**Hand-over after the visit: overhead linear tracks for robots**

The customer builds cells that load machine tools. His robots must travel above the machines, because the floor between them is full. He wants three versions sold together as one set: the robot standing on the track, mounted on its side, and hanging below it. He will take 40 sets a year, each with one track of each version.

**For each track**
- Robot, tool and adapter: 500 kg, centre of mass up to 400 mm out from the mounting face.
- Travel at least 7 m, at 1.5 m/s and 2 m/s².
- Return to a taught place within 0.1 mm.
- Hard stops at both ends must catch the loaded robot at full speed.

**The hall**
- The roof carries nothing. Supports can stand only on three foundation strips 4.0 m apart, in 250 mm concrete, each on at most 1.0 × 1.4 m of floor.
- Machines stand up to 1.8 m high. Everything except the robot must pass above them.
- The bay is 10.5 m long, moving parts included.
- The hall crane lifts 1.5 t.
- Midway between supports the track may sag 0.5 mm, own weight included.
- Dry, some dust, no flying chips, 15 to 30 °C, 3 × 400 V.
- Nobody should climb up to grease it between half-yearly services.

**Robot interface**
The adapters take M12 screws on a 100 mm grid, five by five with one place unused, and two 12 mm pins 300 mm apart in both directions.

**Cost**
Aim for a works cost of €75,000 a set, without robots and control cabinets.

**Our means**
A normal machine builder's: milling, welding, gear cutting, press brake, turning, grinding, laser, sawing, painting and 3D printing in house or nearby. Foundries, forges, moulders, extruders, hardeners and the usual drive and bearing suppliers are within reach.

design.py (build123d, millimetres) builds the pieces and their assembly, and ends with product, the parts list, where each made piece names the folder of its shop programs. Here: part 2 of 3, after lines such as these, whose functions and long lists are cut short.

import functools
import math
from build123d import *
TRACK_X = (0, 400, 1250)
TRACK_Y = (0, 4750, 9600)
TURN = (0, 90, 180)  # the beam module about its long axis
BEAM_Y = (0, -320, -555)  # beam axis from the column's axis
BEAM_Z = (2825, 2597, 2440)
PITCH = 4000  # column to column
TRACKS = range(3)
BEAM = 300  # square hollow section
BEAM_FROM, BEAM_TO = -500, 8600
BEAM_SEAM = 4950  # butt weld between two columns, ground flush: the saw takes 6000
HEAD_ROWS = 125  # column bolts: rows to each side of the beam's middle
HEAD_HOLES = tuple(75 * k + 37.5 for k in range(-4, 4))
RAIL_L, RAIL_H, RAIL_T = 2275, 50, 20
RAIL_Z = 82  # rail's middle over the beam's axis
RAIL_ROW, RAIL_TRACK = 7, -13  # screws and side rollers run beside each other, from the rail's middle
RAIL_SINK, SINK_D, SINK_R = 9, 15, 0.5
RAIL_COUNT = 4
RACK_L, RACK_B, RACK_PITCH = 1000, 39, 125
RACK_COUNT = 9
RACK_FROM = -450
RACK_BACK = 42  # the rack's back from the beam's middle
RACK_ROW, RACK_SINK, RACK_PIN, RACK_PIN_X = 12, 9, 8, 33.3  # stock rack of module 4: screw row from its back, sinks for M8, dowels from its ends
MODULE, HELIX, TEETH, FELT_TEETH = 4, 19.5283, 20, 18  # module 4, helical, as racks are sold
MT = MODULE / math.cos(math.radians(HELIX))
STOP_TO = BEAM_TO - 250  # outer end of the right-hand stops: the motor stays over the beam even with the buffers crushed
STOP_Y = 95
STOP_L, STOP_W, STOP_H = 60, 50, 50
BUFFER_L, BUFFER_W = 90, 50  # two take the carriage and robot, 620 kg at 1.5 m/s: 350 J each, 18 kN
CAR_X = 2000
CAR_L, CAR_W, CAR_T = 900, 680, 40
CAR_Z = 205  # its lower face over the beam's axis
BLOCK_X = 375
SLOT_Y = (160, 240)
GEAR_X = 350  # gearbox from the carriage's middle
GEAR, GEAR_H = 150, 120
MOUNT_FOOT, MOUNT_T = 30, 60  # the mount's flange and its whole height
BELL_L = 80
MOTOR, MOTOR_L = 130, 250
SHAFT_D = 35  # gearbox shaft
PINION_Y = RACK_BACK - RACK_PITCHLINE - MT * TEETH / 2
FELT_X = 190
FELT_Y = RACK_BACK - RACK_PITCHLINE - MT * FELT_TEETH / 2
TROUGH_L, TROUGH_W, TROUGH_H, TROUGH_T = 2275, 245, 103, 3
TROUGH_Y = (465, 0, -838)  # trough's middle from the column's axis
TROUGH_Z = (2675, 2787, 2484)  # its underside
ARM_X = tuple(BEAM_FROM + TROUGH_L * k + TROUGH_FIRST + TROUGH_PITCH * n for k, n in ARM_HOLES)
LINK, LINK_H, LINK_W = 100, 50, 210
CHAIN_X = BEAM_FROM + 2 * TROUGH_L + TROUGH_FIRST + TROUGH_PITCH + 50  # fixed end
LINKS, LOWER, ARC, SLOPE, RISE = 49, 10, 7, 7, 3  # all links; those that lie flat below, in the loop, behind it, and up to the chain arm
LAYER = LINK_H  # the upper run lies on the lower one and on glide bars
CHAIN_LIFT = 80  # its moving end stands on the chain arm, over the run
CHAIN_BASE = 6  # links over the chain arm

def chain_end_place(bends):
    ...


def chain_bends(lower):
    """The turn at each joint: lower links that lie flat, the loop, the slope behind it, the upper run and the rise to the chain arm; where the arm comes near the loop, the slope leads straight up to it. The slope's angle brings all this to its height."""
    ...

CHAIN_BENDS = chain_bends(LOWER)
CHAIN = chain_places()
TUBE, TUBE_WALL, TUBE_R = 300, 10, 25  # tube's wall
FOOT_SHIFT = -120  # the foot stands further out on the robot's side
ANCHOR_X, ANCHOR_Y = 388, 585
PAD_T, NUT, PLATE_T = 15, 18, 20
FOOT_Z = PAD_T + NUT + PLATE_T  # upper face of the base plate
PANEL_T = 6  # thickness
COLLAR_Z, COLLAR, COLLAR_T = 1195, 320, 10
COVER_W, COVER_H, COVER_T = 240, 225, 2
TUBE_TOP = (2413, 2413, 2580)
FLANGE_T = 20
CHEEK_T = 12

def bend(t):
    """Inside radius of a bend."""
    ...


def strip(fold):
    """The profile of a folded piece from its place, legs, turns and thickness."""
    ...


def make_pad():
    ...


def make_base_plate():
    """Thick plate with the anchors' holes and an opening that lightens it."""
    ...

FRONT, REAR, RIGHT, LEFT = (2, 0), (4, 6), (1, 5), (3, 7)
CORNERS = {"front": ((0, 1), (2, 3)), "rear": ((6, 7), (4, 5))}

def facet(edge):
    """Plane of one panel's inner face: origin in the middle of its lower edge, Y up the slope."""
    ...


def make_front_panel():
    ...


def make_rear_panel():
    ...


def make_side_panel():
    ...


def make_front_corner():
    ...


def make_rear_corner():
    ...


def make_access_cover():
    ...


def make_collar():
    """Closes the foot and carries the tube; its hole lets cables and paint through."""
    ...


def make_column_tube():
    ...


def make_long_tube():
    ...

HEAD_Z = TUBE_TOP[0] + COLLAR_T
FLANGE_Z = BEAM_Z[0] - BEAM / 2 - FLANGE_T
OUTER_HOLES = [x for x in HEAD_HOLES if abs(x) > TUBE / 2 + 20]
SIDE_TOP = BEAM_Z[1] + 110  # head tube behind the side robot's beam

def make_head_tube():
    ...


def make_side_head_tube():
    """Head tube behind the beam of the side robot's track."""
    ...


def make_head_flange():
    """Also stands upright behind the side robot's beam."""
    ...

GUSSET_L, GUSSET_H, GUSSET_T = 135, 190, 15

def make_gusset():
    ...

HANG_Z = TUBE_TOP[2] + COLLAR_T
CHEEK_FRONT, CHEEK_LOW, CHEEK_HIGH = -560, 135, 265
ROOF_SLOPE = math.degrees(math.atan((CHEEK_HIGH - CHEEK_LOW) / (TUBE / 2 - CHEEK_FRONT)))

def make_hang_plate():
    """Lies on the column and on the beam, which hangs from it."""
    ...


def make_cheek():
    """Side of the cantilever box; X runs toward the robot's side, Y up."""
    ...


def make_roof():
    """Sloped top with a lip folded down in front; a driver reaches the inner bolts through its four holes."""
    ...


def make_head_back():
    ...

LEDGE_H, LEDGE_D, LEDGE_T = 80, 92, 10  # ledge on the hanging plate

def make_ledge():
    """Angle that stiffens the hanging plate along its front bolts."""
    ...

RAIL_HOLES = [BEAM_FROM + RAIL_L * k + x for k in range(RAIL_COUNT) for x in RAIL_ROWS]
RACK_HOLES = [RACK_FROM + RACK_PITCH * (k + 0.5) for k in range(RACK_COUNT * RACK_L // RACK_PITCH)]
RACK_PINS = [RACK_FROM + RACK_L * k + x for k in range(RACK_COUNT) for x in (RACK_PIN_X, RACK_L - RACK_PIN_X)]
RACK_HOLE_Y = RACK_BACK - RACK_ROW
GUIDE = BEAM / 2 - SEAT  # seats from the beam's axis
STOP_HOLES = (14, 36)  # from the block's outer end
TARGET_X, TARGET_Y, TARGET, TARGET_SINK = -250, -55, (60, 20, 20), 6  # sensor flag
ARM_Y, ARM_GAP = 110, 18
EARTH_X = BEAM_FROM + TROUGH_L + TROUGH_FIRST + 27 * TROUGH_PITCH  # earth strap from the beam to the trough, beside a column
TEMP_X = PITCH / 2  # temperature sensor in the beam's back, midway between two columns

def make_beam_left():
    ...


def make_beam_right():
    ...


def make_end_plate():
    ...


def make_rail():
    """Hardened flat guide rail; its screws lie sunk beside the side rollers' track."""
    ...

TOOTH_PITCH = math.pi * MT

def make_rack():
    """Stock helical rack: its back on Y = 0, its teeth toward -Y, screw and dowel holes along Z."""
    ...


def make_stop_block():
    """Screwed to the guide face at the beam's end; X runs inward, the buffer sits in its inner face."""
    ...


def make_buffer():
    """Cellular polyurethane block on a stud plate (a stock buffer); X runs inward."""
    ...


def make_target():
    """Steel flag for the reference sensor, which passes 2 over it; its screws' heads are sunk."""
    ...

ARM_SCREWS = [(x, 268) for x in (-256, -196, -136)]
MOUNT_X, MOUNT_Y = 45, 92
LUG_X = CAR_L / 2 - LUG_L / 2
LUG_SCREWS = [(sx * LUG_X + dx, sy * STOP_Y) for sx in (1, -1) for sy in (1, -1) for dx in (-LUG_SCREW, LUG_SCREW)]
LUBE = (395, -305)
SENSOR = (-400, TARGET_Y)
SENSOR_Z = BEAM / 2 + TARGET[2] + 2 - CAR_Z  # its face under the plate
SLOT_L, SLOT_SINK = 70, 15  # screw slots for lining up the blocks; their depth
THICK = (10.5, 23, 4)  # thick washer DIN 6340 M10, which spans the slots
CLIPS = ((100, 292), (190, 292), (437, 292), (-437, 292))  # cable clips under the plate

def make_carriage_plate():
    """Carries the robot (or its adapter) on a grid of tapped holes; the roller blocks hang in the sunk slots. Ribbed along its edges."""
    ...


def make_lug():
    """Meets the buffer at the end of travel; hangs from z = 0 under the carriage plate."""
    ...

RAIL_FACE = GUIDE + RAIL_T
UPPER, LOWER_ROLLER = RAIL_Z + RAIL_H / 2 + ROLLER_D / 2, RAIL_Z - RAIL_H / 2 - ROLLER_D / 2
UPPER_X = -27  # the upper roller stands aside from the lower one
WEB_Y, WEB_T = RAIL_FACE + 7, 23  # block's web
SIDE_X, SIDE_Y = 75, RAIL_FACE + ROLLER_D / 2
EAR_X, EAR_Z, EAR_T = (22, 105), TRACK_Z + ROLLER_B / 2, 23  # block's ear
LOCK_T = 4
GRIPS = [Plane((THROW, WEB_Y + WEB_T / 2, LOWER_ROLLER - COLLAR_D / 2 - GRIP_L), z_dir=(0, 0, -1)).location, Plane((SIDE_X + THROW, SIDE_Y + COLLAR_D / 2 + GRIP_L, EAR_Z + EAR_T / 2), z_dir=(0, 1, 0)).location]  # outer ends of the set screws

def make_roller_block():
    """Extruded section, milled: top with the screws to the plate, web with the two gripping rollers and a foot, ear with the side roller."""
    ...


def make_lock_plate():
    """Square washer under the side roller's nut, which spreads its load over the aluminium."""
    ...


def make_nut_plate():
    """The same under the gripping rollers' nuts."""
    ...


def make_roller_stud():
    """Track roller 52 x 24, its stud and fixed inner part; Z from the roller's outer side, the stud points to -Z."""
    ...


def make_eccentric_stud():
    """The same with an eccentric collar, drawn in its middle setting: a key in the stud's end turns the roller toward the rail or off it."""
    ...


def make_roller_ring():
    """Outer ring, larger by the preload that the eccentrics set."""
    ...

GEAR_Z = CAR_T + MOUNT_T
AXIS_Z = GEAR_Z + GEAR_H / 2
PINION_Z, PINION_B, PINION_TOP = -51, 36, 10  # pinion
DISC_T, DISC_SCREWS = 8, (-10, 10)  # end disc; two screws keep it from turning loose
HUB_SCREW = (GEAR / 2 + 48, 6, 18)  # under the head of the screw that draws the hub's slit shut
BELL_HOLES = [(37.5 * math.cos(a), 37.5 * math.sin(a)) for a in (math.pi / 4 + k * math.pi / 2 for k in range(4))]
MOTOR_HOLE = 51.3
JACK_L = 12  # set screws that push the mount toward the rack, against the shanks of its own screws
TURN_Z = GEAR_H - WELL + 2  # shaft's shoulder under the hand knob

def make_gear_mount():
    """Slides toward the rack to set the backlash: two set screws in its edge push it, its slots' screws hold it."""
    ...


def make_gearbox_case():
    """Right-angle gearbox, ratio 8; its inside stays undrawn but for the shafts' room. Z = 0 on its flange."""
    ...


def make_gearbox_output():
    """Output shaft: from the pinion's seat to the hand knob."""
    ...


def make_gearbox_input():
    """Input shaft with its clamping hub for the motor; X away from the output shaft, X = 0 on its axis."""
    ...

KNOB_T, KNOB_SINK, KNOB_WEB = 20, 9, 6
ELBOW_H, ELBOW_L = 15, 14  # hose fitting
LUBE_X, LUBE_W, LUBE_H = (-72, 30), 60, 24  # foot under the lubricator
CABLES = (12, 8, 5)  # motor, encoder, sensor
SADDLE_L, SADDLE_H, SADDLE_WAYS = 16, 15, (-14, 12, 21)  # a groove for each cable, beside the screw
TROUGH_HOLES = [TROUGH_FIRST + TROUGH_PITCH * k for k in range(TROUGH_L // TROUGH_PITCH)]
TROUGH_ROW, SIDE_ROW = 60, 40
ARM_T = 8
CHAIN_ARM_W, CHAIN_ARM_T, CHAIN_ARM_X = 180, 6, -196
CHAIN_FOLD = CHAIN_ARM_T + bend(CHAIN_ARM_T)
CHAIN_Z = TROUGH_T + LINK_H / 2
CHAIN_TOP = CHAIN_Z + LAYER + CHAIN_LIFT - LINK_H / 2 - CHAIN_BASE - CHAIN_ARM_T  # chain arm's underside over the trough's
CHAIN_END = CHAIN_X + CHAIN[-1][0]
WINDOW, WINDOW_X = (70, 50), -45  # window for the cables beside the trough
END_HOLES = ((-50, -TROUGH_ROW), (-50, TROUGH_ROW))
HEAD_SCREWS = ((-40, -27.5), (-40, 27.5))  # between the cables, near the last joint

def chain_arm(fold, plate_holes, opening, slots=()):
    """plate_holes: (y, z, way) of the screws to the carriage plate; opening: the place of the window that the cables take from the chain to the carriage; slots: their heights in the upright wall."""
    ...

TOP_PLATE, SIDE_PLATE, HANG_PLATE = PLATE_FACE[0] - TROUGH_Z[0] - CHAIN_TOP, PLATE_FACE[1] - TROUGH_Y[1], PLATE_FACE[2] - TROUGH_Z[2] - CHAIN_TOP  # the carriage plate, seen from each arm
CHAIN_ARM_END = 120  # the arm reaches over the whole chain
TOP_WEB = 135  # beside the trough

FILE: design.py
TOP_ARM_FOLD = (Pos(100, CHAIN_ARM_T) * Rot(0, 0, 180), (100 + TOP_WEB - bend(CHAIN_ARM_T), TOP_PLATE - 2 * CHAIN_FOLD, 100 - CHAIN_FOLD), (-90, 90), CHAIN_ARM_T)
SIDE_CHAIN_FOLD = (Pos(SIDE_PLATE + CHAIN_ARM_T, -60 - bend(CHAIN_ARM_T)) * Rot(0, 0, 90), (60, CHAIN_ARM_END - SIDE_PLATE - CHAIN_FOLD), (-90,), CHAIN_ARM_T)
HANG_SLOPE, HANG_FOOT = 150, 135  # the arm leans in from its upright wall to the carriage
HANG_OUT = HANG_FOOT - 45 + HANG_SLOPE * math.sin(math.radians(45)) + bend(CHAIN_ARM_T)  # inner face of the wall from the trough's middle
HANG_CHAIN_FOLD = (Pos(45, HANG_PLATE + CHAIN_ARM_T) * Rot(0, 0, 180), (HANG_FOOT, HANG_SLOPE, -HANG_PLATE - CHAIN_ARM_T - HANG_SLOPE * math.sin(math.radians(45)) - 2 * bend(CHAIN_ARM_T), HANG_OUT + CHAIN_ARM_END - bend(CHAIN_ARM_T)), (-45, -45, -90), CHAIN_ARM_T)
TIE_SLOT, TIE_SLOTS = (130, 10), (-73, -193)  # slots for tying cables to the arm


OPENINGS = (Plane((WINDOW_X, -TOP_WEB, 80), x_dir=(1, 0, 0), z_dir=(0, -1, 0)).location, Pos(WINDOW_X, -160, 0), Pos(WINDOW_X, -160, 0))  # in the wall of the first arm, in the foot of the others


def make_top_chain_arm():
    return chain_arm(TOP_ARM_FOLD, (ARM_SCREWS[0][1] - TROUGH_Y[0], TOP_PLATE, (0, 0, 1)), OPENINGS[0])


def make_side_chain_arm():
    return chain_arm(SIDE_CHAIN_FOLD, (SIDE_PLATE, BEAM_Z[1] + ARM_SCREWS[0][1] - TROUGH_Z[1] - CHAIN_TOP, (0, 1, 0)), OPENINGS[1])


def make_hang_chain_arm():
    return chain_arm(HANG_CHAIN_FOLD, (BEAM_Y[2] - ARM_SCREWS[0][1] - TROUGH_Y[2], HANG_PLATE, (0, 0, 1)), OPENINGS[2], TIE_SLOTS)


GLIDE_T, GLIDE_HOLES = 40, (3, 12, 21, 30)  # bar's thickness; the trough's holes that hold it


@functools.cache
def make_glide_bar():
    """Carries the chain's upper run where no lower run lies under it. X along it, Y = 0 on the trough's wall."""
    with BuildPart() as p:
        with Locations((TROUGH_L / 2, -GLIDE_T / 2, LINK_H / 2)):
            Box(TROUGH_L - 2, GLIDE_T, LINK_H)
        fillet(p.edges().filter_by(Axis.X), 3.5)
        with Locations(*[Plane((TROUGH_HOLES[k], 0, SIDE_ROW - TROUGH_T), z_dir=(0, 1, 0)).location for k in GLIDE_HOLES]):
            Hole(4, 18)
    return p.part


SOCKET_X = BEAM_FROM + TROUGH_L + TROUGH_HOLES[-3]  # bracket's screws: left of the chain's fixed end
BRACKET_W, BRACKET_H, BRACKET_FOOT, SOCKET_Z = 150, 47, 45, 25  # socket bracket
SOCKET_Y = (-55, 0, 55)


BRACKET_FOLD = (Pos(-15, 0), (BRACKET_FOOT - 2 * TROUGH_T, BRACKET_H - 2 * TROUGH_T), (90,), TROUGH_T)


def make_socket_bracket():
    """Holds the sockets at the chain's fixed end, under its upper run. X = 0 on its screws."""
    with BuildPart() as p:
        with BuildSketch(Plane.XZ):
            add(strip(BRACKET_FOLD))
        extrude(amount=BRACKET_W / 2, both=True)
        with Locations((0, -TROUGH_ROW, 0), (0, TROUGH_ROW, 0)):
            Cylinder(4.5, 20, mode=Mode.SUBTRACT)
        with Locations(*[Plane((BRACKET_FOOT - 15, y, SOCKET_Z), z_dir=(1, 0, 0)).location for y in SOCKET_Y]):
            Cylinder(10.25, 20, mode=Mode.SUBTRACT)
    return p.part


def make_socket():
    """Round bulkhead socket M20 x 1.5; X = 0 under its flange, the cable from the carriage plugs in on +X."""
    with BuildPart() as p:
        with Locations(Plane((0, 0, 0), z_dir=(1, 0, 0)).location):
            Cylinder(14, 4, align=(Align.CENTER, Align.CENTER, Align.MIN))
            Cylinder(12, 20, align=(Align.CENTER, Align.CENTER, Align.MIN))
        with Locations(Plane((0, 0, 0), z_dir=(-1, 0, 0)).location):
            Cylinder(10, 22, align=(Align.CENTER, Align.CENTER, Align.MIN))
    return p.part


PIN_D = 14
TAB = 8


@functools.cache
def make_link():
    """Link of the energy chain: outer tabs with eyes at X = 0, inner tabs with pins at the next link, crossbars above and below; its angle stops lie inside the tabs."""
    edge, half = LINK_W / 2, LINK_H / 2
    with BuildPart() as p:
        for side in (1, -1):
            with BuildSketch(Plane.XZ.offset(-side * (edge - TAB / 2))):
                Circle(half)
                with Locations((25, 0)):
                    Rectangle(50, LINK_H)
                Circle(PIN_D / 2 + 0.2, mode=Mode.SUBTRACT)
            extrude(amount=TAB / 2, both=True)
            with BuildSketch(Plane.XZ.offset(-side * (edge - 12.75))):
                with Locations((LINK, 0)):
                    Circle(half)
                with Locations((LINK - 25, 0)):
                    Rectangle(50, LINK_H)
            extrude(amount=4.25, both=True)
            with Locations((LINK / 2, side * (edge - 8.5), 0)):
                Box(46, 17, LINK_H)
            with Locations(Pos(LINK, side * (edge - 6), 0) * Rot(90, 0, 0)):
                Cylinder(PIN_D / 2, 11)
        with Locations((LINK / 2, 0, half - 8.5), (LINK / 2, 0, 8.5 - half)):
            Box(20, LINK_W - 20, 5)
    return p.part


TINE_L, TINE_W, TINE_T, TINE_TOP = 25, 10, 4, 10 - LINK_H / 2  # tines of the chain's end pieces, to which the cables are tied


def chain_end(inner, base, screws, d):
    """base: how far its foot stands below the links; screws: places of its holes, d across."""
    edge, half = LINK_W / 2, LINK_H / 2
    y, t = (edge - 12.75, 4.25) if inner else (edge - TAB / 2, TAB / 2)
    with BuildPart() as p:
        for side in (1, -1):
            with BuildSketch(Plane.XZ.offset(-side * y)):
                Circle(half)
                with Locations((-35, -base / 2)):
                    Rectangle(70, LINK_H + base)
                with Locations((-13, -half - 5)):
                    Rectangle(28, 10, mode=Mode.SUBTRACT)
                if not inner:
                    Circle(PIN_D / 2 + 0.2, mode=Mode.SUBTRACT)
            extrude(amount=t, both=True)
            if inner:
                with Locations(Pos(0, side * (edge - 6), 0) * Rot(90, 0, 0)):
                    Cylinder(PIN_D / 2, 11)
        with Locations((-49, 0, 5 - half - base)):
            Box(42, 2 * (y + t) - 2, 10)
        for row in SOCKET_Y:
            with Locations((-70 - TINE_L / 2, row, TINE_TOP - base - TINE_T / 2)):
                Box(TINE_L, TINE_W, TINE_T)
            with Locations((-70 - TINE_L, row, TINE_TOP - base - TINE_T / 2)):
                Box(4, TINE_W + 5, TINE_T)
        with Locations(*[(x, y, 0) for x, y in screws]):
            Hole(d / 2)
    return p.part


def make_tie(d):
    """Cable tie round a tine and the cable that lies on it; X along the cable, Z = 0 on the tine."""
    with BuildSketch() as inside:
        Rectangle(TINE_W, TINE_T, align=(Align.CENTER, Align.MAX))
        with Locations((0, d / 2)):
            Circle(d / 2)
        make_hull()
    with BuildPart() as p:
        with BuildSketch(Plane.YZ):
            add(inside.sketch)
            offset(amount=1.5)
            add(inside.sketch, mode=Mode.SUBTRACT)
        extrude(amount=2.4, both=True)
    return p.part


def make_chain_foot():
    """End piece on the trough."""
    return chain_end(True, 0, END_HOLES, 8)


def make_chain_head():
    """End piece on the chain arm."""
    return chain_end(False, CHAIN_BASE, HEAD_SCREWS, 6.6)


# ---- standard parts: screws bear at z = 0 and point to -Z; nuts and washers stand on z = 0
CAP = {5: 8.5, 6: 10, 8: 13, 10: 16, 12: 18}


def cap_screw(d, length):
    with BuildPart() as p:
        Cylinder(d / 2, length, align=(Align.CENTER, Align.CENTER, Align.MAX))
        Cylinder(CAP[d] / 2, d, align=(Align.CENTER, Align.CENTER, Align.MIN))
        with BuildSketch(Plane.XY.offset(d)):
            RegularPolygon(0.43 * d, 6)
        extrude(amount=-d / 2, mode=Mode.SUBTRACT)
    return p.part


def button_screw(d, length, head, high):
    with BuildPart() as p:
        Cylinder(d / 2, length, align=(Align.CENTER, Align.CENTER, Align.MAX))
        Cone(head / 2, head / 4, high, align=(Align.CENTER, Align.CENTER, Align.MIN))
    return p.part


def flat_screw(d, length, head, high):
    with BuildPart() as p:
        Cylinder(d / 2, length, align=(Align.CENTER, Align.CENTER, Align.MAX))
        Cone(d / 2, head / 2, high, align=(Align.CENTER, Align.CENTER, Align.MAX))
        with BuildSketch():
            RegularPolygon(0.35 * d, 6)
        extrude(amount=-0.3 * d, mode=Mode.SUBTRACT)
    return p.part


def set_screw(d, length):
    with BuildPart() as p:
        Cylinder(d / 2, length, align=(Align.CENTER, Align.CENTER, Align.MAX))
        with BuildSketch():
            RegularPolygon(d / 4, 6, major_radius=False)
        extrude(amount=-d / 2, mode=Mode.SUBTRACT)
    return p.part


def pin(d, length):
    with BuildPart() as p:
        Cylinder(d / 2, length, align=(Align.CENTER, Align.CENTER, Align.MIN))
        chamfer(p.edges().filter_by(GeomType.CIRCLE), 0.8)
    return p.part


def nut(d, flats, high):
    with BuildPart() as p:
        with BuildSketch():
            RegularPolygon(flats / 2, 6, major_radius=False)
            Circle(d / 2, mode=Mode.SUBTRACT)
        extrude(amount=high)
    return p.part


def washer(bore, outside, high):
    with BuildPart() as p:
        Cylinder(outside / 2, high, align=(Align.CENTER, Align.CENTER, Align.MIN))
        Cylinder(bore / 2, 3 * high, mode=Mode.SUBTRACT)
    return p.part


def dome_nut():
    with BuildPart() as p:
        add(nut(20, 30, 16))
        with Locations((0, 0, 16)):
            Cylinder(14.25, 9.75, align=(Align.CENTER, Align.CENTER, Align.MIN))
        with Locations((0, 0, 25.75)):
            Sphere(14.25, arc_size1=0, align=(Align.CENTER, Align.CENTER, Align.MIN))
        Cylinder(10, 48, mode=Mode.SUBTRACT)
    return p.part


ROD_TOP = 130  # over the floor; the 170 that are bonded into the floor are left out


def anchor_rod():
    with BuildPart() as p:
        Cylinder(10, ROD_TOP, align=(Align.CENTER, Align.CENTER, Align.MAX))
    return p.part


# ---- where everything stands

def column(t, k):
    return Pos(TRACK_X[t] + PITCH * k, TRACK_Y[t], 0)


def beam(t):
    return Pos(TRACK_X[t], TRACK_Y[t] + BEAM_Y[t], BEAM_Z[t]) * Rot(TURN[t], 0, 0)


def carriage(t):
    return beam(t) * Pos(CAR_X, 0, CAR_Z)


def trough(t):
    return Pos(TRACK_X[t], TRACK_Y[t] + TROUGH_Y[t], TROUGH_Z[t])


def aim(x, y, z, up, x_dir=None):
    return Plane((x, y, z), x_dir=x_dir, z_dir=up).location


def mesh_turn(x, teeth):
    """Turns a gear at x so that a rack tooth stands in its gap."""
    ahead = (x - RACK_FROM - (PINION_Z + CAR_Z - GUIDE) * math.tan(math.radians(HELIX))) % TOOTH_PITCH - TOOTH_PITCH / 2
    return math.degrees(ahead / (MT * teeth / 2))


SIDES = (1, -1)
FLIP = Rot(180, 0, 0)
COLUMNS = [(t, k) for t in TRACKS for k in range(3)]
BLOCKS = [Pos(CAR_X + sx * BLOCK_X, 0, 0) * Rot(0, 0, 0 if sy > 0 else 180) for sx in SIDES for sy in SIDES]
UPRIGHT = [(aim(x, WEB_Y, z, (0, -1, 0), (1, 0, 0)), aim(x, WEB_Y + WEB_T, z, (0, 1, 0))) for x, z in ((UPPER_X, UPPER), (0, LOWER_ROLLER))] + [(aim(SIDE_X, SIDE_Y, EAR_Z, (0, 0, -1), (1, 0, 0)), Pos(SIDE_X, SIDE_Y, EAR_Z + EAR_T))]
ARM_THICK = (5, ARM_T, ARM_T)
ELBOWS = [Pos(FELT_X, FELT_Y, 30) * Rot(0, 0, 180), aim(LUBE[0], LUBE[1] + LUBE_W / 2, CAR_T + LUBE_H / 2, (0, 1, 0), (0, 0, -1))]  # on the felt's axle and in the lubricator's foot
EARTH_ROW = (-TROUGH_ROW, -TROUGH_ROW, TROUGH_ROW)  # the trough's hole beside the beam
LINK_SPOTS = [Pos(CHAIN_X + x, 0, CHAIN_Z + z) * Rot(0, -turn, 0) for x, z, turn in CHAIN[:-1]]


CABLE_TIES = ("Motor cable tie", "Encoder cable tie", "Sensor cable tie")


def tines(t, row):
    """Where a cable lies on its tines, at the chain's fixed and moving end."""
    x = -70 - TINE_L / 2
    return [trough(t) * Pos(CHAIN_X + x, row, CHAIN_Z + TINE_TOP), trough(t) * Pos(CHAIN_END + x, row, CHAIN_Z + LAYER + CHAIN_LIFT - CHAIN_BASE + TINE_TOP)]


def pinion_axis(t):
    return carriage(t) * Pos(GEAR_X, PINION_Y, 0) * Rot(0, 0, mesh_turn(CAR_X + GEAR_X, TEETH))


def gearbox(t):
    return carriage(t) * Pos(GEAR_X, PINION_Y, GEAR_Z)


def motor(t):
    return gearbox(t) * Pos(GEAR / 2 + BELL_L, 0, GEAR_H / 2)


PUT = {}


def put(name, t, places):
    PUT.setdefault(name, []).extend((t, place) for place in places)


def each(name, piece):
    return [place * piece for _, place in PUT.get(name, [])]


def names(name, *tracks):
    """The copies' names, of all tracks or of these."""
    return [f"{name}-{k + 1}" for k, (t, _) in enumerate(PUT[name]) if not tracks or t in tracks]


for t, k in COLUMNS:
    here, anchors = column(t, k), [Pos(sx * ANCHOR_X, FOOT_SHIFT + sy * ANCHOR_Y, 0) for sx in SIDES for sy in SIDES]
    put("Foot pad", t, [here * a for a in anchors])
    put("Anchor rod", t, [here * a * Pos(0, 0, ROD_TOP) for a in anchors])
    put("Anchor nut", t, [here * a * Pos(0, 0, z) for a in anchors for z in (PAD_T, FOOT_Z + 3)])
    put("Anchor washer", t, [here * a * Pos(0, 0, FOOT_Z) for a in anchors])
    put("Dome nut", t, [here * a * Pos(0, 0, ROD_TOP - 22) for a in anchors])
    put("Base plate", t, [here * Pos(0, FOOT_SHIFT, PAD_T + NUT)])
    put("Front panel", t, [here * facet(FRONT).location])
    put("Rear panel", t, [here * facet(REAR).location])
    put("Side panel", t, [here * facet(RIGHT).location, here * facet(LEFT).location * Pos(0, 0, -PANEL_T)])
    put("Front corner", t, [here * facet(CORNERS["front"][0]).location, here * facet(CORNERS["front"][1]).location * Pos(0, 0, -PANEL_T)])
    put("Rear corner", t, [here * facet(CORNERS["rear"][0]).location, here * facet(CORNERS["rear"][1]).location * Pos(0, 0, -PANEL_T)])
    cover = here * facet(FRONT).location * Pos(0, 60 + COVER_H / 2, PANEL_T)
    put("Access cover", t, [cover])
    put("Cover screw", t, [cover * Pos(sx * (COVER_W / 2 - 12), sy * (COVER_H / 2 - 12), 2) for sx in SIDES for sy in SIDES])
    put("Collar", t, [here * Pos(0, 0, COLLAR_Z), here * Pos(0, 0, TUBE_TOP[t])])
    put("Column tube" if t < 2 else "Long column tube", t, [here * Pos(0, 0, COLLAR_Z + COLLAR_T)])
    if t == 0:
        put("Head tube", t, [here * Pos(0, 0, HEAD_Z)])
        put("Head flange", t, [here * Pos(0, 0, FLANGE_Z)])
        put("Gusset", t, [here * aim(s * TUBE / 2, -s * GUSSET_T / 2, FLANGE_Z, (0, s, 0), (s, 0, 0)) for s in SIDES])
    if t == 1:
        put("End plate", t, [here * Pos(0, 0, SIDE_TOP)])
        put("Side head tube", t, [here * Pos(0, 0, HEAD_Z)])
        put("Head flange", t, [here * aim(0, -TUBE / 2, BEAM_Z[t], (0, -1, 0), (1, 0, 0))])
        put("Gusset", t, [here * aim(s * TUBE / 2, -TUBE / 2, BEAM_Z[t] - s * GUSSET_T / 2, (0, 0, s), (s, 0, 0)) for s in SIDES])
    if t == 2:
        top = HANG_Z + FLANGE_T
        tilt = math.radians(ROOF_SLOPE)
        put("Hanging plate", t, [here * Pos(0, 0, HANG_Z)])
        put("Cheek", t, [here * aim(x, 0, top, (-1, 0, 0), (0, -1, 0)) for x in (TUBE / 2, CHEEK_T - TUBE / 2)])
        put("Head roof", t, [here * aim(0, TUBE / 2 - 10, top + CHEEK_HIGH - 15, (0, -math.sin(tilt), math.cos(tilt)), (0, -math.cos(tilt), -math.sin(tilt)))])
        put("Head back", t, [here * aim(0, TUBE / 2, top + (CHEEK_HIGH - 20) / 2, (0, -1, 0), (-1, 0, 0))])
        put("Head ledge", t, [here * aim(0, CHEEK_FRONT - LEDGE_D - 8, top, (0, 1, 0), (0, 0, 1))])
    put("Beam screw", t, [beam(t) * Pos(PITCH * k + x, y, -BEAM / 2 - FLANGE_T) * FLIP for x in (HEAD_HOLES if t == 2 else OUTER_HOLES) for y in (-HEAD_ROWS, HEAD_ROWS)])

for t in TRACKS:
    h, b, c = BEAM / 2, beam(t), carriage(t)
    put("Left beam", t, [b * Pos(BEAM_FROM, 0, 0)])
    put("Right beam", t, [b * Pos(BEAM_SEAM, 0, 0)])
    put("End plate", t, [b * aim(BEAM_FROM, 0, 0, (-1, 0, 0)), b * aim(BEAM_TO, 0, 0, (1, 0, 0))])
    put("Guide rail", t, [b * Pos(BEAM_FROM + RAIL_L * (k if s > 0 else k + 1), s * GUIDE, RAIL_Z) * Rot(0, 0, 0 if s > 0 else 180) for s in SIDES for k in range(RAIL_COUNT)])
    put("Rail screw", t, [b * aim(x, s * (RAIL_FACE - RAIL_SINK), RAIL_Z + RAIL_ROW, (0, s, 0)) for s in SIDES for x in RAIL_HOLES])
    put("Rack", t, [b * Pos(RACK_FROM + RACK_L * k, RACK_BACK, GUIDE) for k in range(RACK_COUNT)])
    put("Rack pin", t, [b * Pos(x, RACK_HOLE_Y, GUIDE + RACK_B - 50) for x in RACK_PINS])
    put("Rack screw", t, [b * Pos(x, RACK_HOLE_Y, GUIDE + RACK_B - RACK_SINK) for x in RACK_HOLES])
    stops = [b * Pos(x, y, h) * Rot(0, 0, turn) for x, turn in ((BEAM_FROM, 0), (STOP_TO, 180)) for y in (-STOP_Y, STOP_Y)]
    put("Stop block", t, stops)
    put("Stop screw", t, [s * Pos(x, 0, STOP_H) for s in stops for x in STOP_HOLES])
    put("Buffer", t, [s * Pos(STOP_L, 0, STOP_H / 2) for s in stops])
    put("Sensor target", t, [b * Pos(TARGET_X, TARGET_Y, h)])
    put("Target screw", t, [b * Pos(TARGET_X + x, TARGET_Y, h + TARGET[2] - TARGET_SINK) for x in (-20, 20)])

    put("Carriage plate", t, [c])
    put("Stop lug", t, [c * Pos(sx * LUG_X, sy * STOP_Y, 0) for sx in SIDES for sy in SIDES])
    put("Lug screw", t, [c * Pos(x, y, CAR_T - 13) for x, y in LUG_SCREWS])
    put("Roller block", t, [b * block for block in BLOCKS])
    seats = [b * block * Pos(x, y, CAR_Z + CAR_T - SLOT_SINK) for block in BLOCKS for x in (-30, 30) for y in SLOT_Y]
    put("Thick washer", t, seats)
    put("Block screw", t, [seat * Pos(0, 0, THICK[2]) for seat in seats])
    put("Roller stud", t, [b * block * UPRIGHT[0][0] for block in BLOCKS])
    put("Eccentric stud", t, [b * block * UPRIGHT[k][0] for block in BLOCKS for k in (1, 2)])
    put("Roller ring", t, [b * block * UPRIGHT[k][0] for block in BLOCKS for k in range(3)])
    put("Nut plate", t, [b * block * seat for block in BLOCKS for _, seat in UPRIGHT[:2]])
    put("Lock plate", t, [b * block * UPRIGHT[2][1] for block in BLOCKS])
    put("Roller nut", t, [b * block * seat * Pos(0, 0, LOCK_T) for block in BLOCKS for _, seat in UPRIGHT])
    put("Collar screw", t, [b * block * grip for block in BLOCKS for grip in GRIPS])

    g, p, m = gearbox(t), pinion_axis(t), motor(t)
    put("Gearbox mount", t, [g * Pos(0, 0, -MOUNT_T)])
    put("Jack screw", t, [g * aim(sx * MOUNT_X, MOUNT_Y + 5 + JACK_L, MOUNT_FOOT / 2 - MOUNT_T, (0, 1, 0)) for sx in SIDES])
    seats = [g * Pos(sx * MOUNT_X, sy * MOUNT_Y, MOUNT_FOOT - MOUNT_T) for sx in SIDES for sy in SIDES]
    put("Thick washer", t, seats)
    put("Mount screw", t, [seat * Pos(0, 0, THICK[2]) for seat in seats])
    put("Gearbox case", t, [g])
    put("Gearbox screw", t, [g * Pos(sx * 56, sy * 56, 9 - MOUNT_T) * FLIP for sx in SIDES for sy in SIDES])
    put("Gearbox output", t, [p * Pos(0, 0, GEAR_Z)])
    put("Gearbox input", t, [g * Pos(0, 0, GEAR_H / 2)])
    put("Clamp screw", t, [g * Pos(0, 0, GEAR_H / 2) * aim(*HUB_SCREW, (0, 1, 0))])
    put("Pinion", t, [p * Pos(0, 0, PINION_Z)])
    put("Pinion key", t, [p * Pos(SHAFT_D / 2 - 5, 0, PINION_Z + 14)])
    put("End disc", t, [p * Pos(0, 0, PINION_Z)])
    put("Disc screw", t, [p * Pos(0, y, PINION_Z) * FLIP for y in DISC_SCREWS])
    knob = p * Pos(0, 0, GEAR_Z + TURN_Z + 0.5)
    put("Hand knob", t, [knob])
    put("Knob washer", t, [knob * Pos(0, 0, KNOB_T - KNOB_SINK)])
    put("Knob screw", t, [knob * Pos(0, 0, KNOB_T - KNOB_SINK + 3)])
    put("Motor bell", t, [m * Pos(-BELL_L, 0, 0)])
    put("Bell screw", t, [m * aim(12 - BELL_L, y, z, (1, 0, 0)) for y, z in BELL_HOLES])
    put("Motor case", t, [m])
    put("Motor rotor", t, [m])
    put("Motor screw", t, [m * aim(12, sy * MOTOR_HOLE, sz * MOTOR_HOLE, (1, 0, 0)) for sy in SIDES for sz in SIDES])
    put("Felt axle", t, [c * Pos(FELT_X, FELT_Y, 0)])
    put("Felt pinion", t, [c * Pos(FELT_X, FELT_Y, PINION_Z + 1.5) * Rot(0, 0, mesh_turn(CAR_X + FELT_X, FELT_TEETH))])
    put("Lubricator foot", t, [c * Pos(*LUBE, CAR_T)])
    put("Foot screw", t, [c * Pos(LUBE[0] + x, LUBE[1], CAR_T + LUBE_H) for x in (-20, 20)])
    put("Lubricator", t, [c * Pos(*LUBE, CAR_T + LUBE_H)])
    put("Lubricator drive", t, [c * Pos(*LUBE, CAR_T + LUBE_H)])
    put("Hose elbow", t, [c * elbow for elbow in ELBOWS])
    put("Reference sensor", t, [c * Pos(*SENSOR, SENSOR_Z)])
    put("Sensor nut", t, [c * Pos(*SENSOR, CAR_T), c * Pos(*SENSOR, -6)])
    put("Cable saddle", t, [c * Pos(*clip, 0) for clip in CLIPS])
    put("Saddle screw", t, [c * Pos(*clip, -SADDLE_H) * FLIP for clip in CLIPS])

    r = trough(t)
    put("Trough", t, [r * Pos(BEAM_FROM + TROUGH_L * k, 0, 0) for k in range(4)])
    back = (Pos(0, -TROUGH_Y[0], 0), Pos(0, BEAM_Y[1] + h - TROUGH_Y[1], 0), Pos(0, BEAM_Y[2] - h - TROUGH_Y[2], 0))[t]
    put(("Trough arm", "Side trough arm", "Hanging trough arm")[t], t, [r * back * Pos(x, 0, 0) for x in ARM_X])
    put("Arm screw", t, [b * Pos(x + dx, y, -h - ARM_THICK[t]) * FLIP for x in ARM_X for dx in (-ARM_GAP, ARM_GAP) for y in ((-ARM_Y, ARM_Y) if t == 0 else (ARM_Y,))])
    put("Trough screw" if t == 0 else "Long trough screw", t, [r * Pos(x, y, TROUGH_T) for x in ARM_X for y in (-TROUGH_ROW, TROUGH_ROW)])
    put("Trough nut", t, [r * Pos(x, y, -ARM_THICK[t]) * FLIP for x in ARM_X for y in (-TROUGH_ROW, TROUGH_ROW)])
    bars = [r * Pos(BEAM_FROM + TROUGH_L * k + (TROUGH_L if s < 0 else 0), s * (TROUGH_W / 2 - TROUGH_T), TROUGH_T) * Rot(0, 0, 0 if s > 0 else 180) for k in (0, 1) for s in SIDES]
    put("Glide bar", t, bars)
    put("Glide screw", t, [b * aim(TROUGH_HOLES[k], TROUGH_T, SIDE_ROW - TROUGH_T, (0, 1, 0)) for b in bars for k in GLIDE_HOLES])
    bracket = r * Pos(SOCKET_X, 0, TROUGH_T)
    put("Socket bracket", t, [bracket])
    put("Bracket screw", t, [bracket * Pos(0, y, TROUGH_T) for y in (-TROUGH_ROW, TROUGH_ROW)])
    put("Bracket nut", t, [bracket * Pos(0, y, -TROUGH_T) * FLIP for y in (-TROUGH_ROW, TROUGH_ROW)])
    put("Cable socket", t, [bracket * Pos(BRACKET_FOOT - 15, y, SOCKET_Z) for y in SOCKET_Y])
    put("Socket nut", t, [bracket * aim(BRACKET_FOOT - 15 - TROUGH_T, y, SOCKET_Z, (-1, 0, 0)) for y in SOCKET_Y])
    put("Chain foot", t, [r * Pos(CHAIN_X, 0, CHAIN_Z)])
    put("Chain link", t, [r * spot for spot in LINK_SPOTS])
    put("Chain head", t, [r * Pos(CHAIN_END, 0, CHAIN_Z + LAYER + CHAIN_LIFT)])
    put(("Top chain arm", "Side chain arm", "Hanging chain arm")[t], t, [r * Pos(CAR_X + CHAIN_ARM_X, 0, CHAIN_TOP)])
    put("Chain screw", t, [r * Pos(CHAIN_X + x, y, 0) * FLIP for x, y in END_HOLES])
    put("Chain head screw", t, [r * Pos(CHAIN_END + x, y, CHAIN_TOP + CHAIN_ARM_T + 10) for x, y in HEAD_SCREWS])
    put("Chain arm screw", t, [c * Pos(x, y, -CHAIN_ARM_T) * FLIP for x, y in ARM_SCREWS])
    put("Edge guard", t, [r * Pos(CAR_X + CHAIN_ARM_X, 0, CHAIN_TOP) * OPENINGS[t]])
    for row, name in zip(SOCKET_Y, CABLE_TIES):
        put(name, t, tines(t, row))
    put("Earth screw", t, [b * Pos(EARTH_X, ARM_Y, -h) * FLIP])
    put("Temperature sensor", t, [b * Pos(TEMP_X, 0, -h) * FLIP])
    put("Trough earth screw", t, [r * Pos(EARTH_X, EARTH_ROW[t], TROUGH_T)])
    put("Earth nut", t, [r * Pos(EARTH_X, EARTH_ROW[t], 0) * FLIP])

# ---- how it moves, holds and goes together
ROBOT = ("standing robot", "side robot", "hanging robot")
TRAVEL = (BEAM_FROM + STOP_L + BUFFER_L + CAR_L / 2 - CAR_X, STOP_TO - STOP_L - BUFFER_L - CAR_L / 2 - CAR_X)
WHOLE_TURN = math.pi * MT * TEETH  # travel for one turn of the pinion
RATIO = 8


def part(name, t, k):
    """The copies of column k."""
    mine = names(name, t)
    size = len(mine) // 3
    return mine[k * size:(k + 1) * size]


def spot(place):
    return [round(v, 3) for v in tuple(place.position)]


def way(t, *v):
    """A direction of the beam module in the room."""
    return [round(c, 6) for c in tuple(Vector(*v).rotate(Axis.X, TURN[t]))]


def in_axis(place):
    return [round(c, 6) for c in tuple(Plane(place).z_dir)]


def put_on(copies, way, travel):
    return {"put": copies, "from": [round(c, 6) for c in way], "travel": travel}


def bends(ahead):
    """The chain's bends when its loop stands this many links further on, and how far the carriage has gone. Between two links the slope behind the loop eases a little, so that the end stays at its height."""
    whole = math.floor(ahead)
    out = [a + (b - a) * (ahead - whole) for a, b in zip(chain_bends(LOWER + whole), chain_bends(LOWER + whole + 1))]
    first = LOWER + whole + ARC
    last = min(first + SLOPE, LINKS)
    for _ in range(20):
        ease = math.degrees((chain_end_place(out)[1] - LAYER - CHAIN_LIFT) / (LINK * (last - first)))
        out[first] += ease
        if last < LINKS:
            out[last] -= ease
    return out, chain_end_place(out)[0] - CHAIN[-1][0]


UP, DOWN, FORE, BACK = (0, 0, 1), (0, 0, -1), (0, -1, 0), (0, 1, 0)
TROUGH_ARM = ("Trough arm", "Side trough arm", "Hanging trough arm")
CHAIN_ARM = ("Top chain arm", "Side chain arm", "Hanging chain arm")
TROUGH_SCREW = ("Trough screw", "Long trough screw", "Long trough screw")
ON_CARRIAGE = ("Carriage plate", "Stop lug", "Lug screw", "Roller block", "Block screw", "Roller stud", "Eccentric stud", "Nut plate", "Lock plate", "Roller nut", "Thick washer", "Collar screw", "Gearbox mount", "Jack screw", "Mount screw", "Gearbox case", "Gearbox screw",
               "Motor bell", "Bell screw", "Motor case", "Motor screw", "Felt axle", "Lubricator foot", "Foot screw", "Lubricator", "Lubricator drive", "Hose elbow", "Reference sensor", "Sensor nut", "Cable saddle", "Saddle screw", "Chain head", "Chain arm screw", "Edge guard")
bodies, joins, joints, stops, couples, drives, tools, order, cables = {"frame": []}, [], [], [], [], [], [], [], []
PANELS = (("Front panel", FRONT), ("Rear panel", REAR), ("Side panel", RIGHT), ("Side panel", LEFT), ("Front corner", CORNERS["front"][0]), ("Front corner", CORNERS["front"][1]), ("Rear corner", CORNERS["rear"][0]), ("Rear corner", CORNERS["rear"][1]))
SEAMS = ((0, 4), (0, 5), (4, 2), (5, 3), (2, 7), (3, 6), (7, 1), (6, 1))  # panels that meet


def outward(edge):
    normal = facet(edge).z_dir
    return [round(c, 4) for c in tuple(normal if normal.Z > 0 else -normal)]


for t, k in [c for c in COLUMNS if c[0] in TRACKS]:
    pick = lambda name: part(name, t, k)
    seen, panels = {}, []
    for name, _ in PANELS:
        seen[name] = seen.get(name, -1) + 1
        panels.append(pick(name)[seen[name]])
    base, collars = pick("Base plate")[0], pick("Collar")
    post = pick("Column tube" if t < 2 else "Long column tube")[0]
    face = outward(FRONT)
    steps = [{"put": [base]}, *[put_on([p], outward(edge), 60) for p, (_, edge) in zip(panels, PANELS)], put_on([collars[0]], UP, 60), put_on([post], UP, 60), put_on([collars[1]], UP, 60)]
    joins += [[a, b, "weld"] for p in panels for a, b in ((p, base), (p, collars[0]))] + [[panels[a], panels[b], "weld"] for a, b in SEAMS]
    joins += [[post, collars[0], "weld"], [post, collars[1], "weld"]]
    if t < 2:
        head, flange, gussets = pick(("Head tube", "Side head tube")[t])[0], pick("Head flange")[0], pick("Gusset")
        steps += [put_on([head], UP, 60)]
        if t == 1:
            cap = names("End plate", t)[k]
            steps += [put_on([cap], UP, 60)]
            joins += [[head, cap, "weld"]]
        steps += [put_on([flange], (UP, FORE)[t], 60), *[put_on([g], (s, 0, 0), 60) for g, s in zip(gussets, SIDES)]]
        joins += [[head, collars[1], "weld"], [head, flange, "weld"]] + [[g, other, "weld"] for g in gussets for other in (head, flange)]
    else:
        hanger, cheeks, roof, rear, ledge = pick("Hanging plate")[0], pick("Cheek"), pick("Head roof")[0], pick("Head back")[0], pick("Head ledge")[0]
        steps += [put_on([hanger], UP, 60), put_on(cheeks, UP, 60), put_on([rear], UP, 300), put_on([roof], UP, 60), put_on([ledge], FORE, 60)]
        joins += [[hanger, collars[1], "weld"], [hanger, ledge, "weld"], [rear, hanger, "weld"]] + [[c, other, "weld"] for c in cheeks for other in (hanger, roof, rear)]
    steps += [put_on(pick("Access cover"), face, 40), put_on(pick("Cover screw"), face, 40)]
    nuts = pick("Anchor nut")
    order += [put_on(pick("Anchor rod"), UP, 150), put_on(pick("Foot pad"), UP, 150), put_on(nuts[0::2], UP, 150), {"group": f"column {t}{k}", "steps": steps}, put_on([f"@column {t}{k}"], UP, 150),
              put_on(pick("Anchor washer"), UP, 100), put_on(nuts[1::2], UP, 100), put_on(pick("Dome nut"), UP, 60)]

for t in TRACKS:
    all_of = lambda name: names(name, t)
    out, into, side, other = way(t, 0, 0, 1), way(t, 0, 0, -1), way(t, 0, 1, 0), way(t, 0, -1, 0)
    who, place = ROBOT[t], carriage(t)

    # beam
    left, right = all_of("Left beam"), all_of("Right beam")
    ends, rails, rail_screws, racks = all_of("End plate")[-2:], all_of("Guide rail"), all_of("Rail screw"), all_of("Rack")
    half, pins = len(rail_screws) // 2, all_of("Rack pin")
    joins += [[pin, (left, right)[place.position.X > TRACK_X[t] + BEAM_SEAM][0], "press"] for pin, (_, place) in zip(pins, [one for one in PUT["Rack pin"] if one[0] == t])]
    joins += [[left[0], right[0], "weld"], [left[0], ends[0], "weld"], [right[0], ends[1], "weld"]]
    order += [{"group": f"beam {t}", "steps": [{"put": left}, put_on(right, (1, 0, 0), 60), put_on([ends[0]], (-1, 0, 0), 60), put_on([ends[1]], (1, 0, 0), 60),
                                               *[put_on([r], side if n < RAIL_COUNT else other, 60) for n, r in enumerate(rails)], put_on(rail_screws[:half], side, 60), put_on(rail_screws[half:], other, 60),
                                               *[put_on([r], out, 60) for r in racks], put_on(pins, out, 60), put_on(all_of("Rack screw"), out, 60), put_on(all_of("Sensor target"), out, 60), put_on(all_of("Target screw"), out, 60), put_on(all_of("Earth screw"), into, 60), put_on(all_of("Temperature sensor"), into, 60)]},
              put_on([f"@beam {t}"], out if t else UP, 400)]
    if t:
        order += [put_on(all_of("Beam screw"), into, (0, 200, 360)[t])]
    else:
        order += [{"put": all_of("Beam screw")[row::2], "path": [(0, 0, -60), (0, aside, 0)]} for row, aside in ((0, -400), (1, 400))]

    # trough and chain
    arms, troughs, links = all_of(TROUGH_ARM[t]), all_of("Trough"), all_of("Chain link")
    sockets, socket_nuts = all_of("Cable socket"), all_of("Socket nut")
    bars, bar_screws, trough_steps = all_of("Glide bar"), all_of("Glide screw"), []
    for n, one in enumerate(troughs):
        if n < 2:
            steps = [{"put": [one]}]
            for k, side_way in ((2 * n, BACK), (2 * n + 1, FORE)):
                steps += [put_on([bars[k]], UP, 150), put_on(bar_screws[4 * k:4 * k + 4], side_way, 60)]
            trough_steps += [{"group": f"trough {t}{n}", "steps": steps}, put_on([f"@trough {t}{n}"], UP, 150)]
        else:
            trough_steps += [put_on([one], UP, 150)]
    order += [put_on(arms, (DOWN, BACK, UP)[t], 60), put_on(all_of("Arm screw"), into, 60), *trough_steps, put_on(all_of(TROUGH_SCREW[t]), UP, 150), put_on(all_of("Trough nut"), DOWN, 30),
              {"group": f"sockets {t}", "steps": [{"put": all_of("Socket bracket")}, put_on(sockets, (1, 0, 0), 60), put_on(socket_nuts, (-1, 0, 0), 40)]}, put_on([f"@sockets {t}"], UP, 150), put_on(all_of("Bracket screw") + all_of("Trough earth screw"), UP, 150), put_on(all_of("Bracket nut") + all_of("Earth nut"), DOWN, 30)]

    # carriage
    blocks, studs, eccentrics, rings = all_of("Roller block"), all_of("Roller stud"), all_of("Eccentric stud"), all_of("Roller ring")
    locks, nuts, plate_screws, grips, thick = [copy for n in range(4) for copy in (*all_of("Nut plate")[2 * n:2 * n + 2], all_of("Lock plate")[n])], all_of("Roller nut"), all_of("Block screw"), all_of("Collar screw"), all_of("Thick washer")
    steps = [{"put": all_of("Gearbox case") + all_of("Gearbox output") + all_of("Gearbox input")}, put_on(all_of("Gearbox mount"), into, 200), put_on(all_of("Gearbox screw"), into, 60),
             put_on(all_of("Pinion key"), Plane(pinion_axis(t)).x_dir, 20), put_on(all_of("Pinion"), into, 80), put_on(all_of("End disc"), into, 40), put_on(all_of("Disc screw"), into, 60), put_on(all_of("Hand knob"), out, 40), put_on(all_of("Knob washer"), out, 40), put_on(all_of("Knob screw"), out, 60)]
    motor_steps = [put_on(all_of("Motor bell"), (1, 0, 0), 80), put_on(all_of("Bell screw"), (1, 0, 0), 100), put_on(all_of("Motor case") + all_of("Motor rotor"), (1, 0, 0), 80), put_on(all_of("Motor screw"), (1, 0, 0), 60), put_on(all_of("Clamp screw"), side, 120)]
    elbows = all_of("Hose elbow")
    order += [{"group": f"drive {t}", "steps": steps},
              {"group": f"carriage {t}", "steps": [{"put": all_of("Carriage plate")}, put_on(all_of("Stop lug"), into, 60), put_on(all_of("Lug screw"), out, 60), put_on([f"@drive {t}"], out, 200), put_on(thick[-4:], out, 80), put_on(all_of("Mount screw"), out, 80), put_on(all_of("Jack screw"), side, 60), *motor_steps, put_on(all_of("Felt axle") + all_of("Felt pinion"), into, 80), put_on(elbows[:1], out, 60),
                                                   put_on(all_of("Lubricator foot"), out, 60), put_on(all_of("Foot screw"), out, 60), put_on(elbows[1:], side, 60),
                                                   put_on(all_of("Lubricator") + all_of("Lubricator drive"), out, 60), put_on(all_of("Reference sensor"), out, 120), put_on(all_of("Sensor nut")[:1], out, 80), put_on(all_of("Sensor nut")[1:], into, 60)]},
              {"put": [f"@carriage {t}"], "path": [way(t, 0, -14, 0), way(t, 0, 0, 200)]}]
    for n, block in enumerate(blocks):
        sy = SIDES[n % 2]
        face, inner = (side, other) if sy > 0 else (other, side)
        three = [studs[n], *eccentrics[2 * n:2 * n + 2]]
        steps = [{"put": [block]}]
        for m in range(3):
            back, front = (inner, face) if m < 2 else (into, out)
            steps += [put_on([three[m], rings[3 * n + m]], back, 60), put_on([locks[3 * n + m]], front, 40), put_on([nuts[3 * n + m]], front, 40)]
        steps += [put_on([grips[2 * n]], into, 60), put_on([grips[2 * n + 1]], face, 60)]
        order += [{"group": f"block {t}{n}", "steps": steps}, put_on([f"@block {t}{n}"], face, 120), put_on(thick[4 * n:4 * n + 4], out, 80), put_on(plate_screws[4 * n:4 * n + 4], out, 80)]
    ties, feet = [tie for name in CABLE_TIES for tie in all_of(name)], all_of("Chain foot") + all_of("Chain head")
    joins += [[tie, feet[n % 2], "tie"] for n, tie in enumerate(ties)] + [[all_of("Edge guard")[0], all_of(CHAIN_ARM[t])[0], "press"]]
    order += [put_on(all_of("Cable saddle"), into, 30), put_on(all_of("Saddle screw"), into, 30)]
    order += [put_on(all_of("Stop block"), out, 80), put_on(all_of("Stop screw"), out, 80)]
    order += [put_on([b], (1 if n < 2 else -1, 0, 0), 40) for n, b in enumerate(all_of("Buffer"))]
    order += [put_on(all_of(CHAIN_ARM[t]), (BACK, UP, FORE)[t], 400), put_on(all_of("Chain arm screw"), into, 60), put_on(all_of("Edge guard"), (FORE, UP, UP)[t], 60),
              {"group": f"chain {t}", "steps": [{"put": all_of("Chain foot")}, *[{"put": [link], "in_place": "threaded"} for link in links], {"put": all_of("Chain head"), "in_place": "threaded"}]}, put_on([f"@chain {t}"], UP, 700),
              put_on(all_of("Chain screw"), DOWN, 60), put_on(all_of("Chain head screw"), UP, 60), *[{"put": [tie], "in_place": "tied"} for tie in ties]]

    # what moves
    bodies[f"{who} carriage"] = [c for name in ON_CARRIAGE for c in all_of(name)] + all_of(CHAIN_ARM[t]) + all_of("Chain head screw") + ties[1::2]
    bodies[f"pinion on the fixed racks, {who}"] = [c for name in ("Gearbox output", "Pinion", "Pinion key", "End disc", "Disc screw", "Hand knob", "Knob washer", "Knob screw") for c in all_of(name)]
    bodies[f"{who} rotor"] = all_of("Gearbox input") + all_of("Motor rotor") + all_of("Clamp screw")
    bodies[f"{who} felt"] = all_of("Felt pinion")
    joins += [[all_of("Gearbox input")[0], all_of("Motor rotor")[0], "clamp"]]
    joints += [{"name": who, "type": "slide", "on": "frame", "moves": f"{who} carriage", "at": spot(place), "axis": [1, 0, 0], "range": list(TRAVEL)},
               {"name": f"pinion on the fixed racks, {who}", "type": "hinge", "on": f"{who} carriage", "moves": f"pinion on the fixed racks, {who}", "at": spot(pinion_axis(t)), "axis": out},
               {"name": f"{who} rotor", "type": "hinge", "on": f"{who} carriage", "moves": f"{who} rotor", "at": spot(motor(t)), "axis": [1, 0, 0]},
               {"name": f"{who} felt", "type": "hinge", "on": f"{who} carriage", "moves": f"{who} felt", "at": spot(place * Pos(FELT_X, FELT_Y, 0)), "axis": out}]
    buffers, lugs = all_of("Buffer"), all_of("Stop lug")
    stops += [{"joint": who, "at": TRAVEL[0], "between": [lugs[2], buffers[1]]}, {"joint": who, "at": TRAVEL[1], "between": [lugs[0], buffers[3]]}]
    rack_at = lambda x: racks[int((CAR_X + x - RACK_FROM) // RACK_L)]
    couples += [{"follows": f"pinion on the fixed racks, {who}", "drive": who, "ratio": round(360 / WHOLE_TURN, 5), "between": [all_of("Pinion")[0], rack_at(GEAR_X)]},
                {"follows": f"{who} felt", "drive": who, "between": [all_of("Felt pinion")[0], rack_at(FELT_X)], "friction": True},
                {"follows": f"{who} rotor", "drive": f"pinion on the fixed racks, {who}", "ratio": RATIO, "between": [all_of("Gearbox input")[0], all_of("Gearbox output")[0]], "unit": True}]
    drives += [{"joint": who, "by": [all_of("Motor case")[0], all_of("Motor rotor")[0]], "rated": 1650, "peak": 4700, "speed": 1500, "brake": True}]
    for n, (ring, block) in enumerate(zip(rings, [b for b in BLOCKS for _ in range(3)])):
        seat = beam(t) * block * UPRIGHT[n % 3][0]
        on_beam = (beam(t).inverse() * seat).position
        rail = rails[(0 if on_beam.Y > 0 else RAIL_COUNT) + int((on_beam.X - BEAM_FROM) // RAIL_L)]
        bodies[f"{who} roller {n + 1}"] = [ring]
        joints += [{"name": f"{who} roller {n + 1}", "type": "hinge", "on": f"{who} carriage", "moves": f"{who} roller {n + 1}", "at": spot(seat), "axis": in_axis(seat)}]
        couples += [{"follows": f"{who} roller {n + 1}", "drive": who, "between": [ring, rail], "friction": True}]
    for n, (link, at) in enumerate(zip(links, LINK_SPOTS)):
        bodies[f"link of the energy chain, {who} {n + 1}"] = [link]
        joints += [{"name": f"link of the energy chain, {who} {n + 1}", "type": "hinge", "on": f"link of the energy chain, {who} {n}" if n else "frame", "moves": f"link of the energy chain, {who} {n + 1}", "at": spot(trough(t) * at), "axis": [0, 1, 0], **({"limp": True, "range": [-40, 40 if n else 0]} if n < LOWER or at.position.X < CHAIN_X - LINK and LOWER < n < LINKS - RISE else {"slack": True})}]
    tools += [{"on": all_of("Carriage plate")[0], "at": spot(place * Pos(-100, 0, CAR_T)), "payload_kg": 500}]


SHOW_STEP = 0.5
PATH = [-SHOW_STEP * n for n in range(20)] + [SHOW_STEP * n - 9 for n in range(76)]


def stage(ahead):
    new, gone = bends(ahead)
    moves = {ROBOT[t]: round(gone, 2) for t in TRACKS}
    for n, (bend, drawn) in enumerate(zip(new, CHAIN_BENDS)):
        moves |= {f"link of the energy chain, {ROBOT[t]} {n + 1}": round(drawn - bend, 4) for t in TRACKS}
    return {"move": moves, "seconds": 0.08}


PLUG_X, PLUG_Z = GEAR_X + GEAR / 2 + BELL_L + MOTOR_L, AXIS_Z - MOTOR / 2 - 19


def cable(t, row, spots):
    """From a socket over the tines and through the energy chain, out by the chain arm's window, then by these spots (place, way) under the carriage plate."""
    who, r, y, d = f"{ROBOT[t]} carriage", trough(t), SOCKET_Y[row], CABLES[row]
    low, high = tines(t, y)
    points = [["frame", spot(r * Pos(SOCKET_X + BRACKET_FOOT + 5, y, TROUGH_T + SOCKET_Z)), [1, 0, 0]], ["frame", spot(low * Pos(0, 0, d / 2)), [1, 0, 0]]]
    points += [[f"link of the energy chain, {ROBOT[t]} {n + 1}", spot(r * at * Pos(LINK / 2, y, 0)), [round(c, 4) for c in Plane(r * at).x_dir]] for n, at in enumerate(LINK_SPOTS)]
    points += [[who, spot(high * Pos(0, 0, d / 2)), [-1, 0, 0]]]
    x, turn = CHAIN_ARM_X + WINDOW_X + (18, 0, -18)[row], 1 if row < 2 else -1
    top = CHAIN_TOP + CHAIN_ARM_T
    by_arm = ([((x, -TOP_WEB - 3, CHAIN_TOP + 80), (0, -1, 0)), ((x + 60 * turn, -175, CHAIN_TOP + 130), (0.8 * turn, 0, 0.6))],
              [((x, -110, top + 45), (0, -1, 0)), ((x, -160, CHAIN_TOP + 3), (0, 0, -1)), ((x + 50 * turn, -260, CHAIN_TOP - 50), (0.7 * turn, -0.7, 0))],
              [((x, -110, top + 45), (0, -1, 0)), ((x, -160, CHAIN_TOP + 3), (0, 0, -1)), ((x, -160, -60), (0, 0, -1)), ((x + 80 * turn, -90, -200), (0.9 * turn, 0.35, -0.2))])[t]
    points += [[who, spot(r * Pos(CAR_X, 0, 0) * Pos(*place)), list(heading)] for place, heading in by_arm]
    return {"d": d, "finish": "black rubber", "through": points + [[who, spot(carriage(t) * Pos(*place)), way(t, *heading)] for place, heading in spots]}


# Supply: 3 x 400 V AC, 6 A from the servo drive in its cabinet through the power socket, with the brake's 24 V DC, 1 A, from the drive's brake output; the encoder's 10 V DC, 0.2 A from the drive through the encoder socket;
# 24 V DC, 0.1 A from the cabinet's supply through the sensor socket. The beam's temperature sensor has its own cable from the cabinet, laid in the trough; like the others on the cabinet's side it is left out. The stop button stands at the cabinet and cuts the drive's power. The lubricator has its own battery. The cabinet has the drive's fuse.
# Earth: the power cable's earth core ends on the motor's case; the power socket earths the trough, a green and yellow strap the beam, and the beam its columns, all through faces that are masked when they are painted.
for t in TRACKS:
    c, who = carriage(t), f"{ROBOT[t]} carriage"
    plug = lambda back: [((PLUG_X - back - 60, PINION_Y + 190, 25), (0.6, -0.8, 0)), ((PLUG_X - back, PINION_Y, PLUG_Z), (0, 0, 1))]
    for row, back in ((0, 70), (1, 30)):
        cables += [cable(t, row, [((x, y + SADDLE_WAYS[row], -CABLES[row] / 2), (1, 0, 0)) for x, y in CLIPS[:3]] + plug(back))]
    x, y = CLIPS[3]
    cables += [cable(t, 2, [((x, y + SADDLE_WAYS[2], -CABLES[2] / 2), (-1, 0, 0)), ((-470, 240, 15), (0, -0.8, 0.6)), ((-460, 0, 48), (0, -1, 0)), ((*SENSOR, SENSOR_Z + 80), (0, 0, -1))])]
    hose = [((LUBE[0] - ELBOW_L, LUBE[1] + LUBE_W / 2 + ELBOW_H, CAR_T + LUBE_H / 2), (-1, 0, 0)), ((220, -235, CAR_T + 8), (-0.7, 0.7, 0)), ((FELT_X, FELT_Y - ELBOW_L, 30 + ELBOW_H), (0, 1, 0))]
    cables += [{"d": 4, "finish": "clear plastic", "through": [[who, spot(c * Pos(*place)), way(t, *heading)] for place, heading in hose]}]
    at_beam, at_trough = beam(t) * Pos(EARTH_X, ARM_Y, -BEAM / 2 - 11), trough(t) * Pos(EARTH_X, EARTH_ROW[t], (-10, -10, -22)[t])
    around = ([], [], [trough(t) * Pos(EARTH_X, TROUGH_W / 2 + 5, TROUGH_H - 30), trough(t) * Pos(EARTH_X, TROUGH_W / 2 + 5, -5)])[t]
    ways = ([(0, 1, 0), (0, 1, 0)], [(0, 1, 0), (0, 1, 0)], [(0, -1, 0), (0, 0, -1), (0, 0, -1), (0, -1, 0)])[t]
    cables += [{"d": 5, "finish": "#8fae1b rubber", "through": [["frame", spot(place), list(heading)] for place, heading in zip([at_beam, *around, at_trough], ways)]}]


if __name__ == "__main__":
    assembly = Compound(children=[
        *each("Foot pad", make_pad()),  # Foot pad
        *each("Anchor rod", anchor_rod()),  # Anchor rod
        *each("Anchor nut", nut(20, 30, 18)),  # Anchor nut
        *each("Anchor washer", washer(21, 37, 3)),  # Anchor washer
        *each("Dome nut", dome_nut()),  # Dome nut
        *each("Base plate", make_base_plate()),  # Base plate
        *each("Front panel", make_front_panel()),  # Front panel
        *each("Rear panel", make_rear_panel()),  # Rear panel
        *each("Side panel", make_side_panel()),  # Side panel
        *each("Front corner", make_front_corner()),  # Front corner
        *each("Rear corner", make_rear_corner()),  # Rear corner
        *each("Access cover", make_access_cover()),  # Access cover
        *each("Cover screw", button_screw(5, 10, 9.5, 2.75)),  # Cover screw
        *each("Collar", make_collar()),  # Collar
        *each("Column tube", make_column_tube()),  # Column tube
        *each("Head tube", make_head_tube()),  # Head tube
        *each("Head flange", make_head_flange()),  # Head flange
        *each("Gusset", make_gusset()),  # Gusset
        *each("Beam screw", cap_screw(12, 35)),  # Beam screw
        *each("Side head tube", make_side_head_tube()),  # Side head tube
        *each("Long column tube", make_long_tube()),  # Long column tube
        *each("Hanging plate", make_hang_plate()),  # Hanging plate
        *each("Cheek", make_cheek()),  # Cheek
        *each("Head roof", make_roof()),  # Head roof
        *each("Head back", make_head_back()),  # Head back
        *each("Head ledge", make_ledge()),  # Head ledge
        *each("Left beam", make_beam_left()),  # Left beam
        *each("Right beam", make_beam_right()),  # Right beam
        *each("End plate", make_end_plate()),  # End plate
        *each("Guide rail", make_rail()),  # Guide rail
        *each("Rail screw", cap_screw(8, 25)),  # Rail screw
        *each("Rack", make_rack()),  # Rack
        *each("Rack pin", pin(8, 50)),  # Rack pin
        *each("Rack screw", cap_screw(8, 45)),  # Rack screw
        *each("Stop block", make_stop_block()),  # Stop block
        *each("Stop screw", cap_screw(12, 65)),  # Stop screw
        *each("Buffer", make_buffer()),  # Buffer
        *each("Sensor target", make_target()),  # Sensor target
        *each("Target screw", cap_screw(5, 25)),  # Target screw
        *each("Carriage plate", make_carriage_plate()),  # Carriage plate
        *each("Stop lug", make_lug()),  # Stop lug
        *each("Lug screw", cap_screw(12, 50)),  # Lug screw
        *each("Roller block", make_roller_block()),  # Roller block
        *each("Thick washer", washer(*THICK)),  # Thick washer
        *each("Block screw", cap_screw(10, 50)),  # Block screw
        *each("Roller stud", make_roller_stud()),  # Roller stud
        *each("Eccentric stud", make_eccentric_stud()),  # Eccentric stud
        *each("Roller ring", make_roller_ring()),  # Roller ring
        *each("Nut plate", make_nut_plate()),  # Nut plate
        *each("Lock plate", make_lock_plate()),  # Lock plate
        *each("Roller nut", nut(20, 30, 10)),  # Roller nut
        *each("Collar screw", set_screw(8, 16)),  # Collar screw
        *each("Gearbox mount", make_gear_mount()),  # Gearbox mount
        *each("Jack screw", set_screw(8, 12)),  # Jack screw
        *each("Mount screw", cap_screw(10, 60)),  # Mount screw
        *each("Gearbox case", make_gearbox_case()),  # Gearbox case
        *each("Gearbox screw", cap_screw(8, 65)),  # Gearbox screw
        *each("Gearbox output", make_gearbox_output()),  # Gearbox output
        *each("Gearbox input", make_gearbox_input()),  # Gearbox input
        *each("Clamp screw", cap_screw(6, 16)),  # Clamp screw
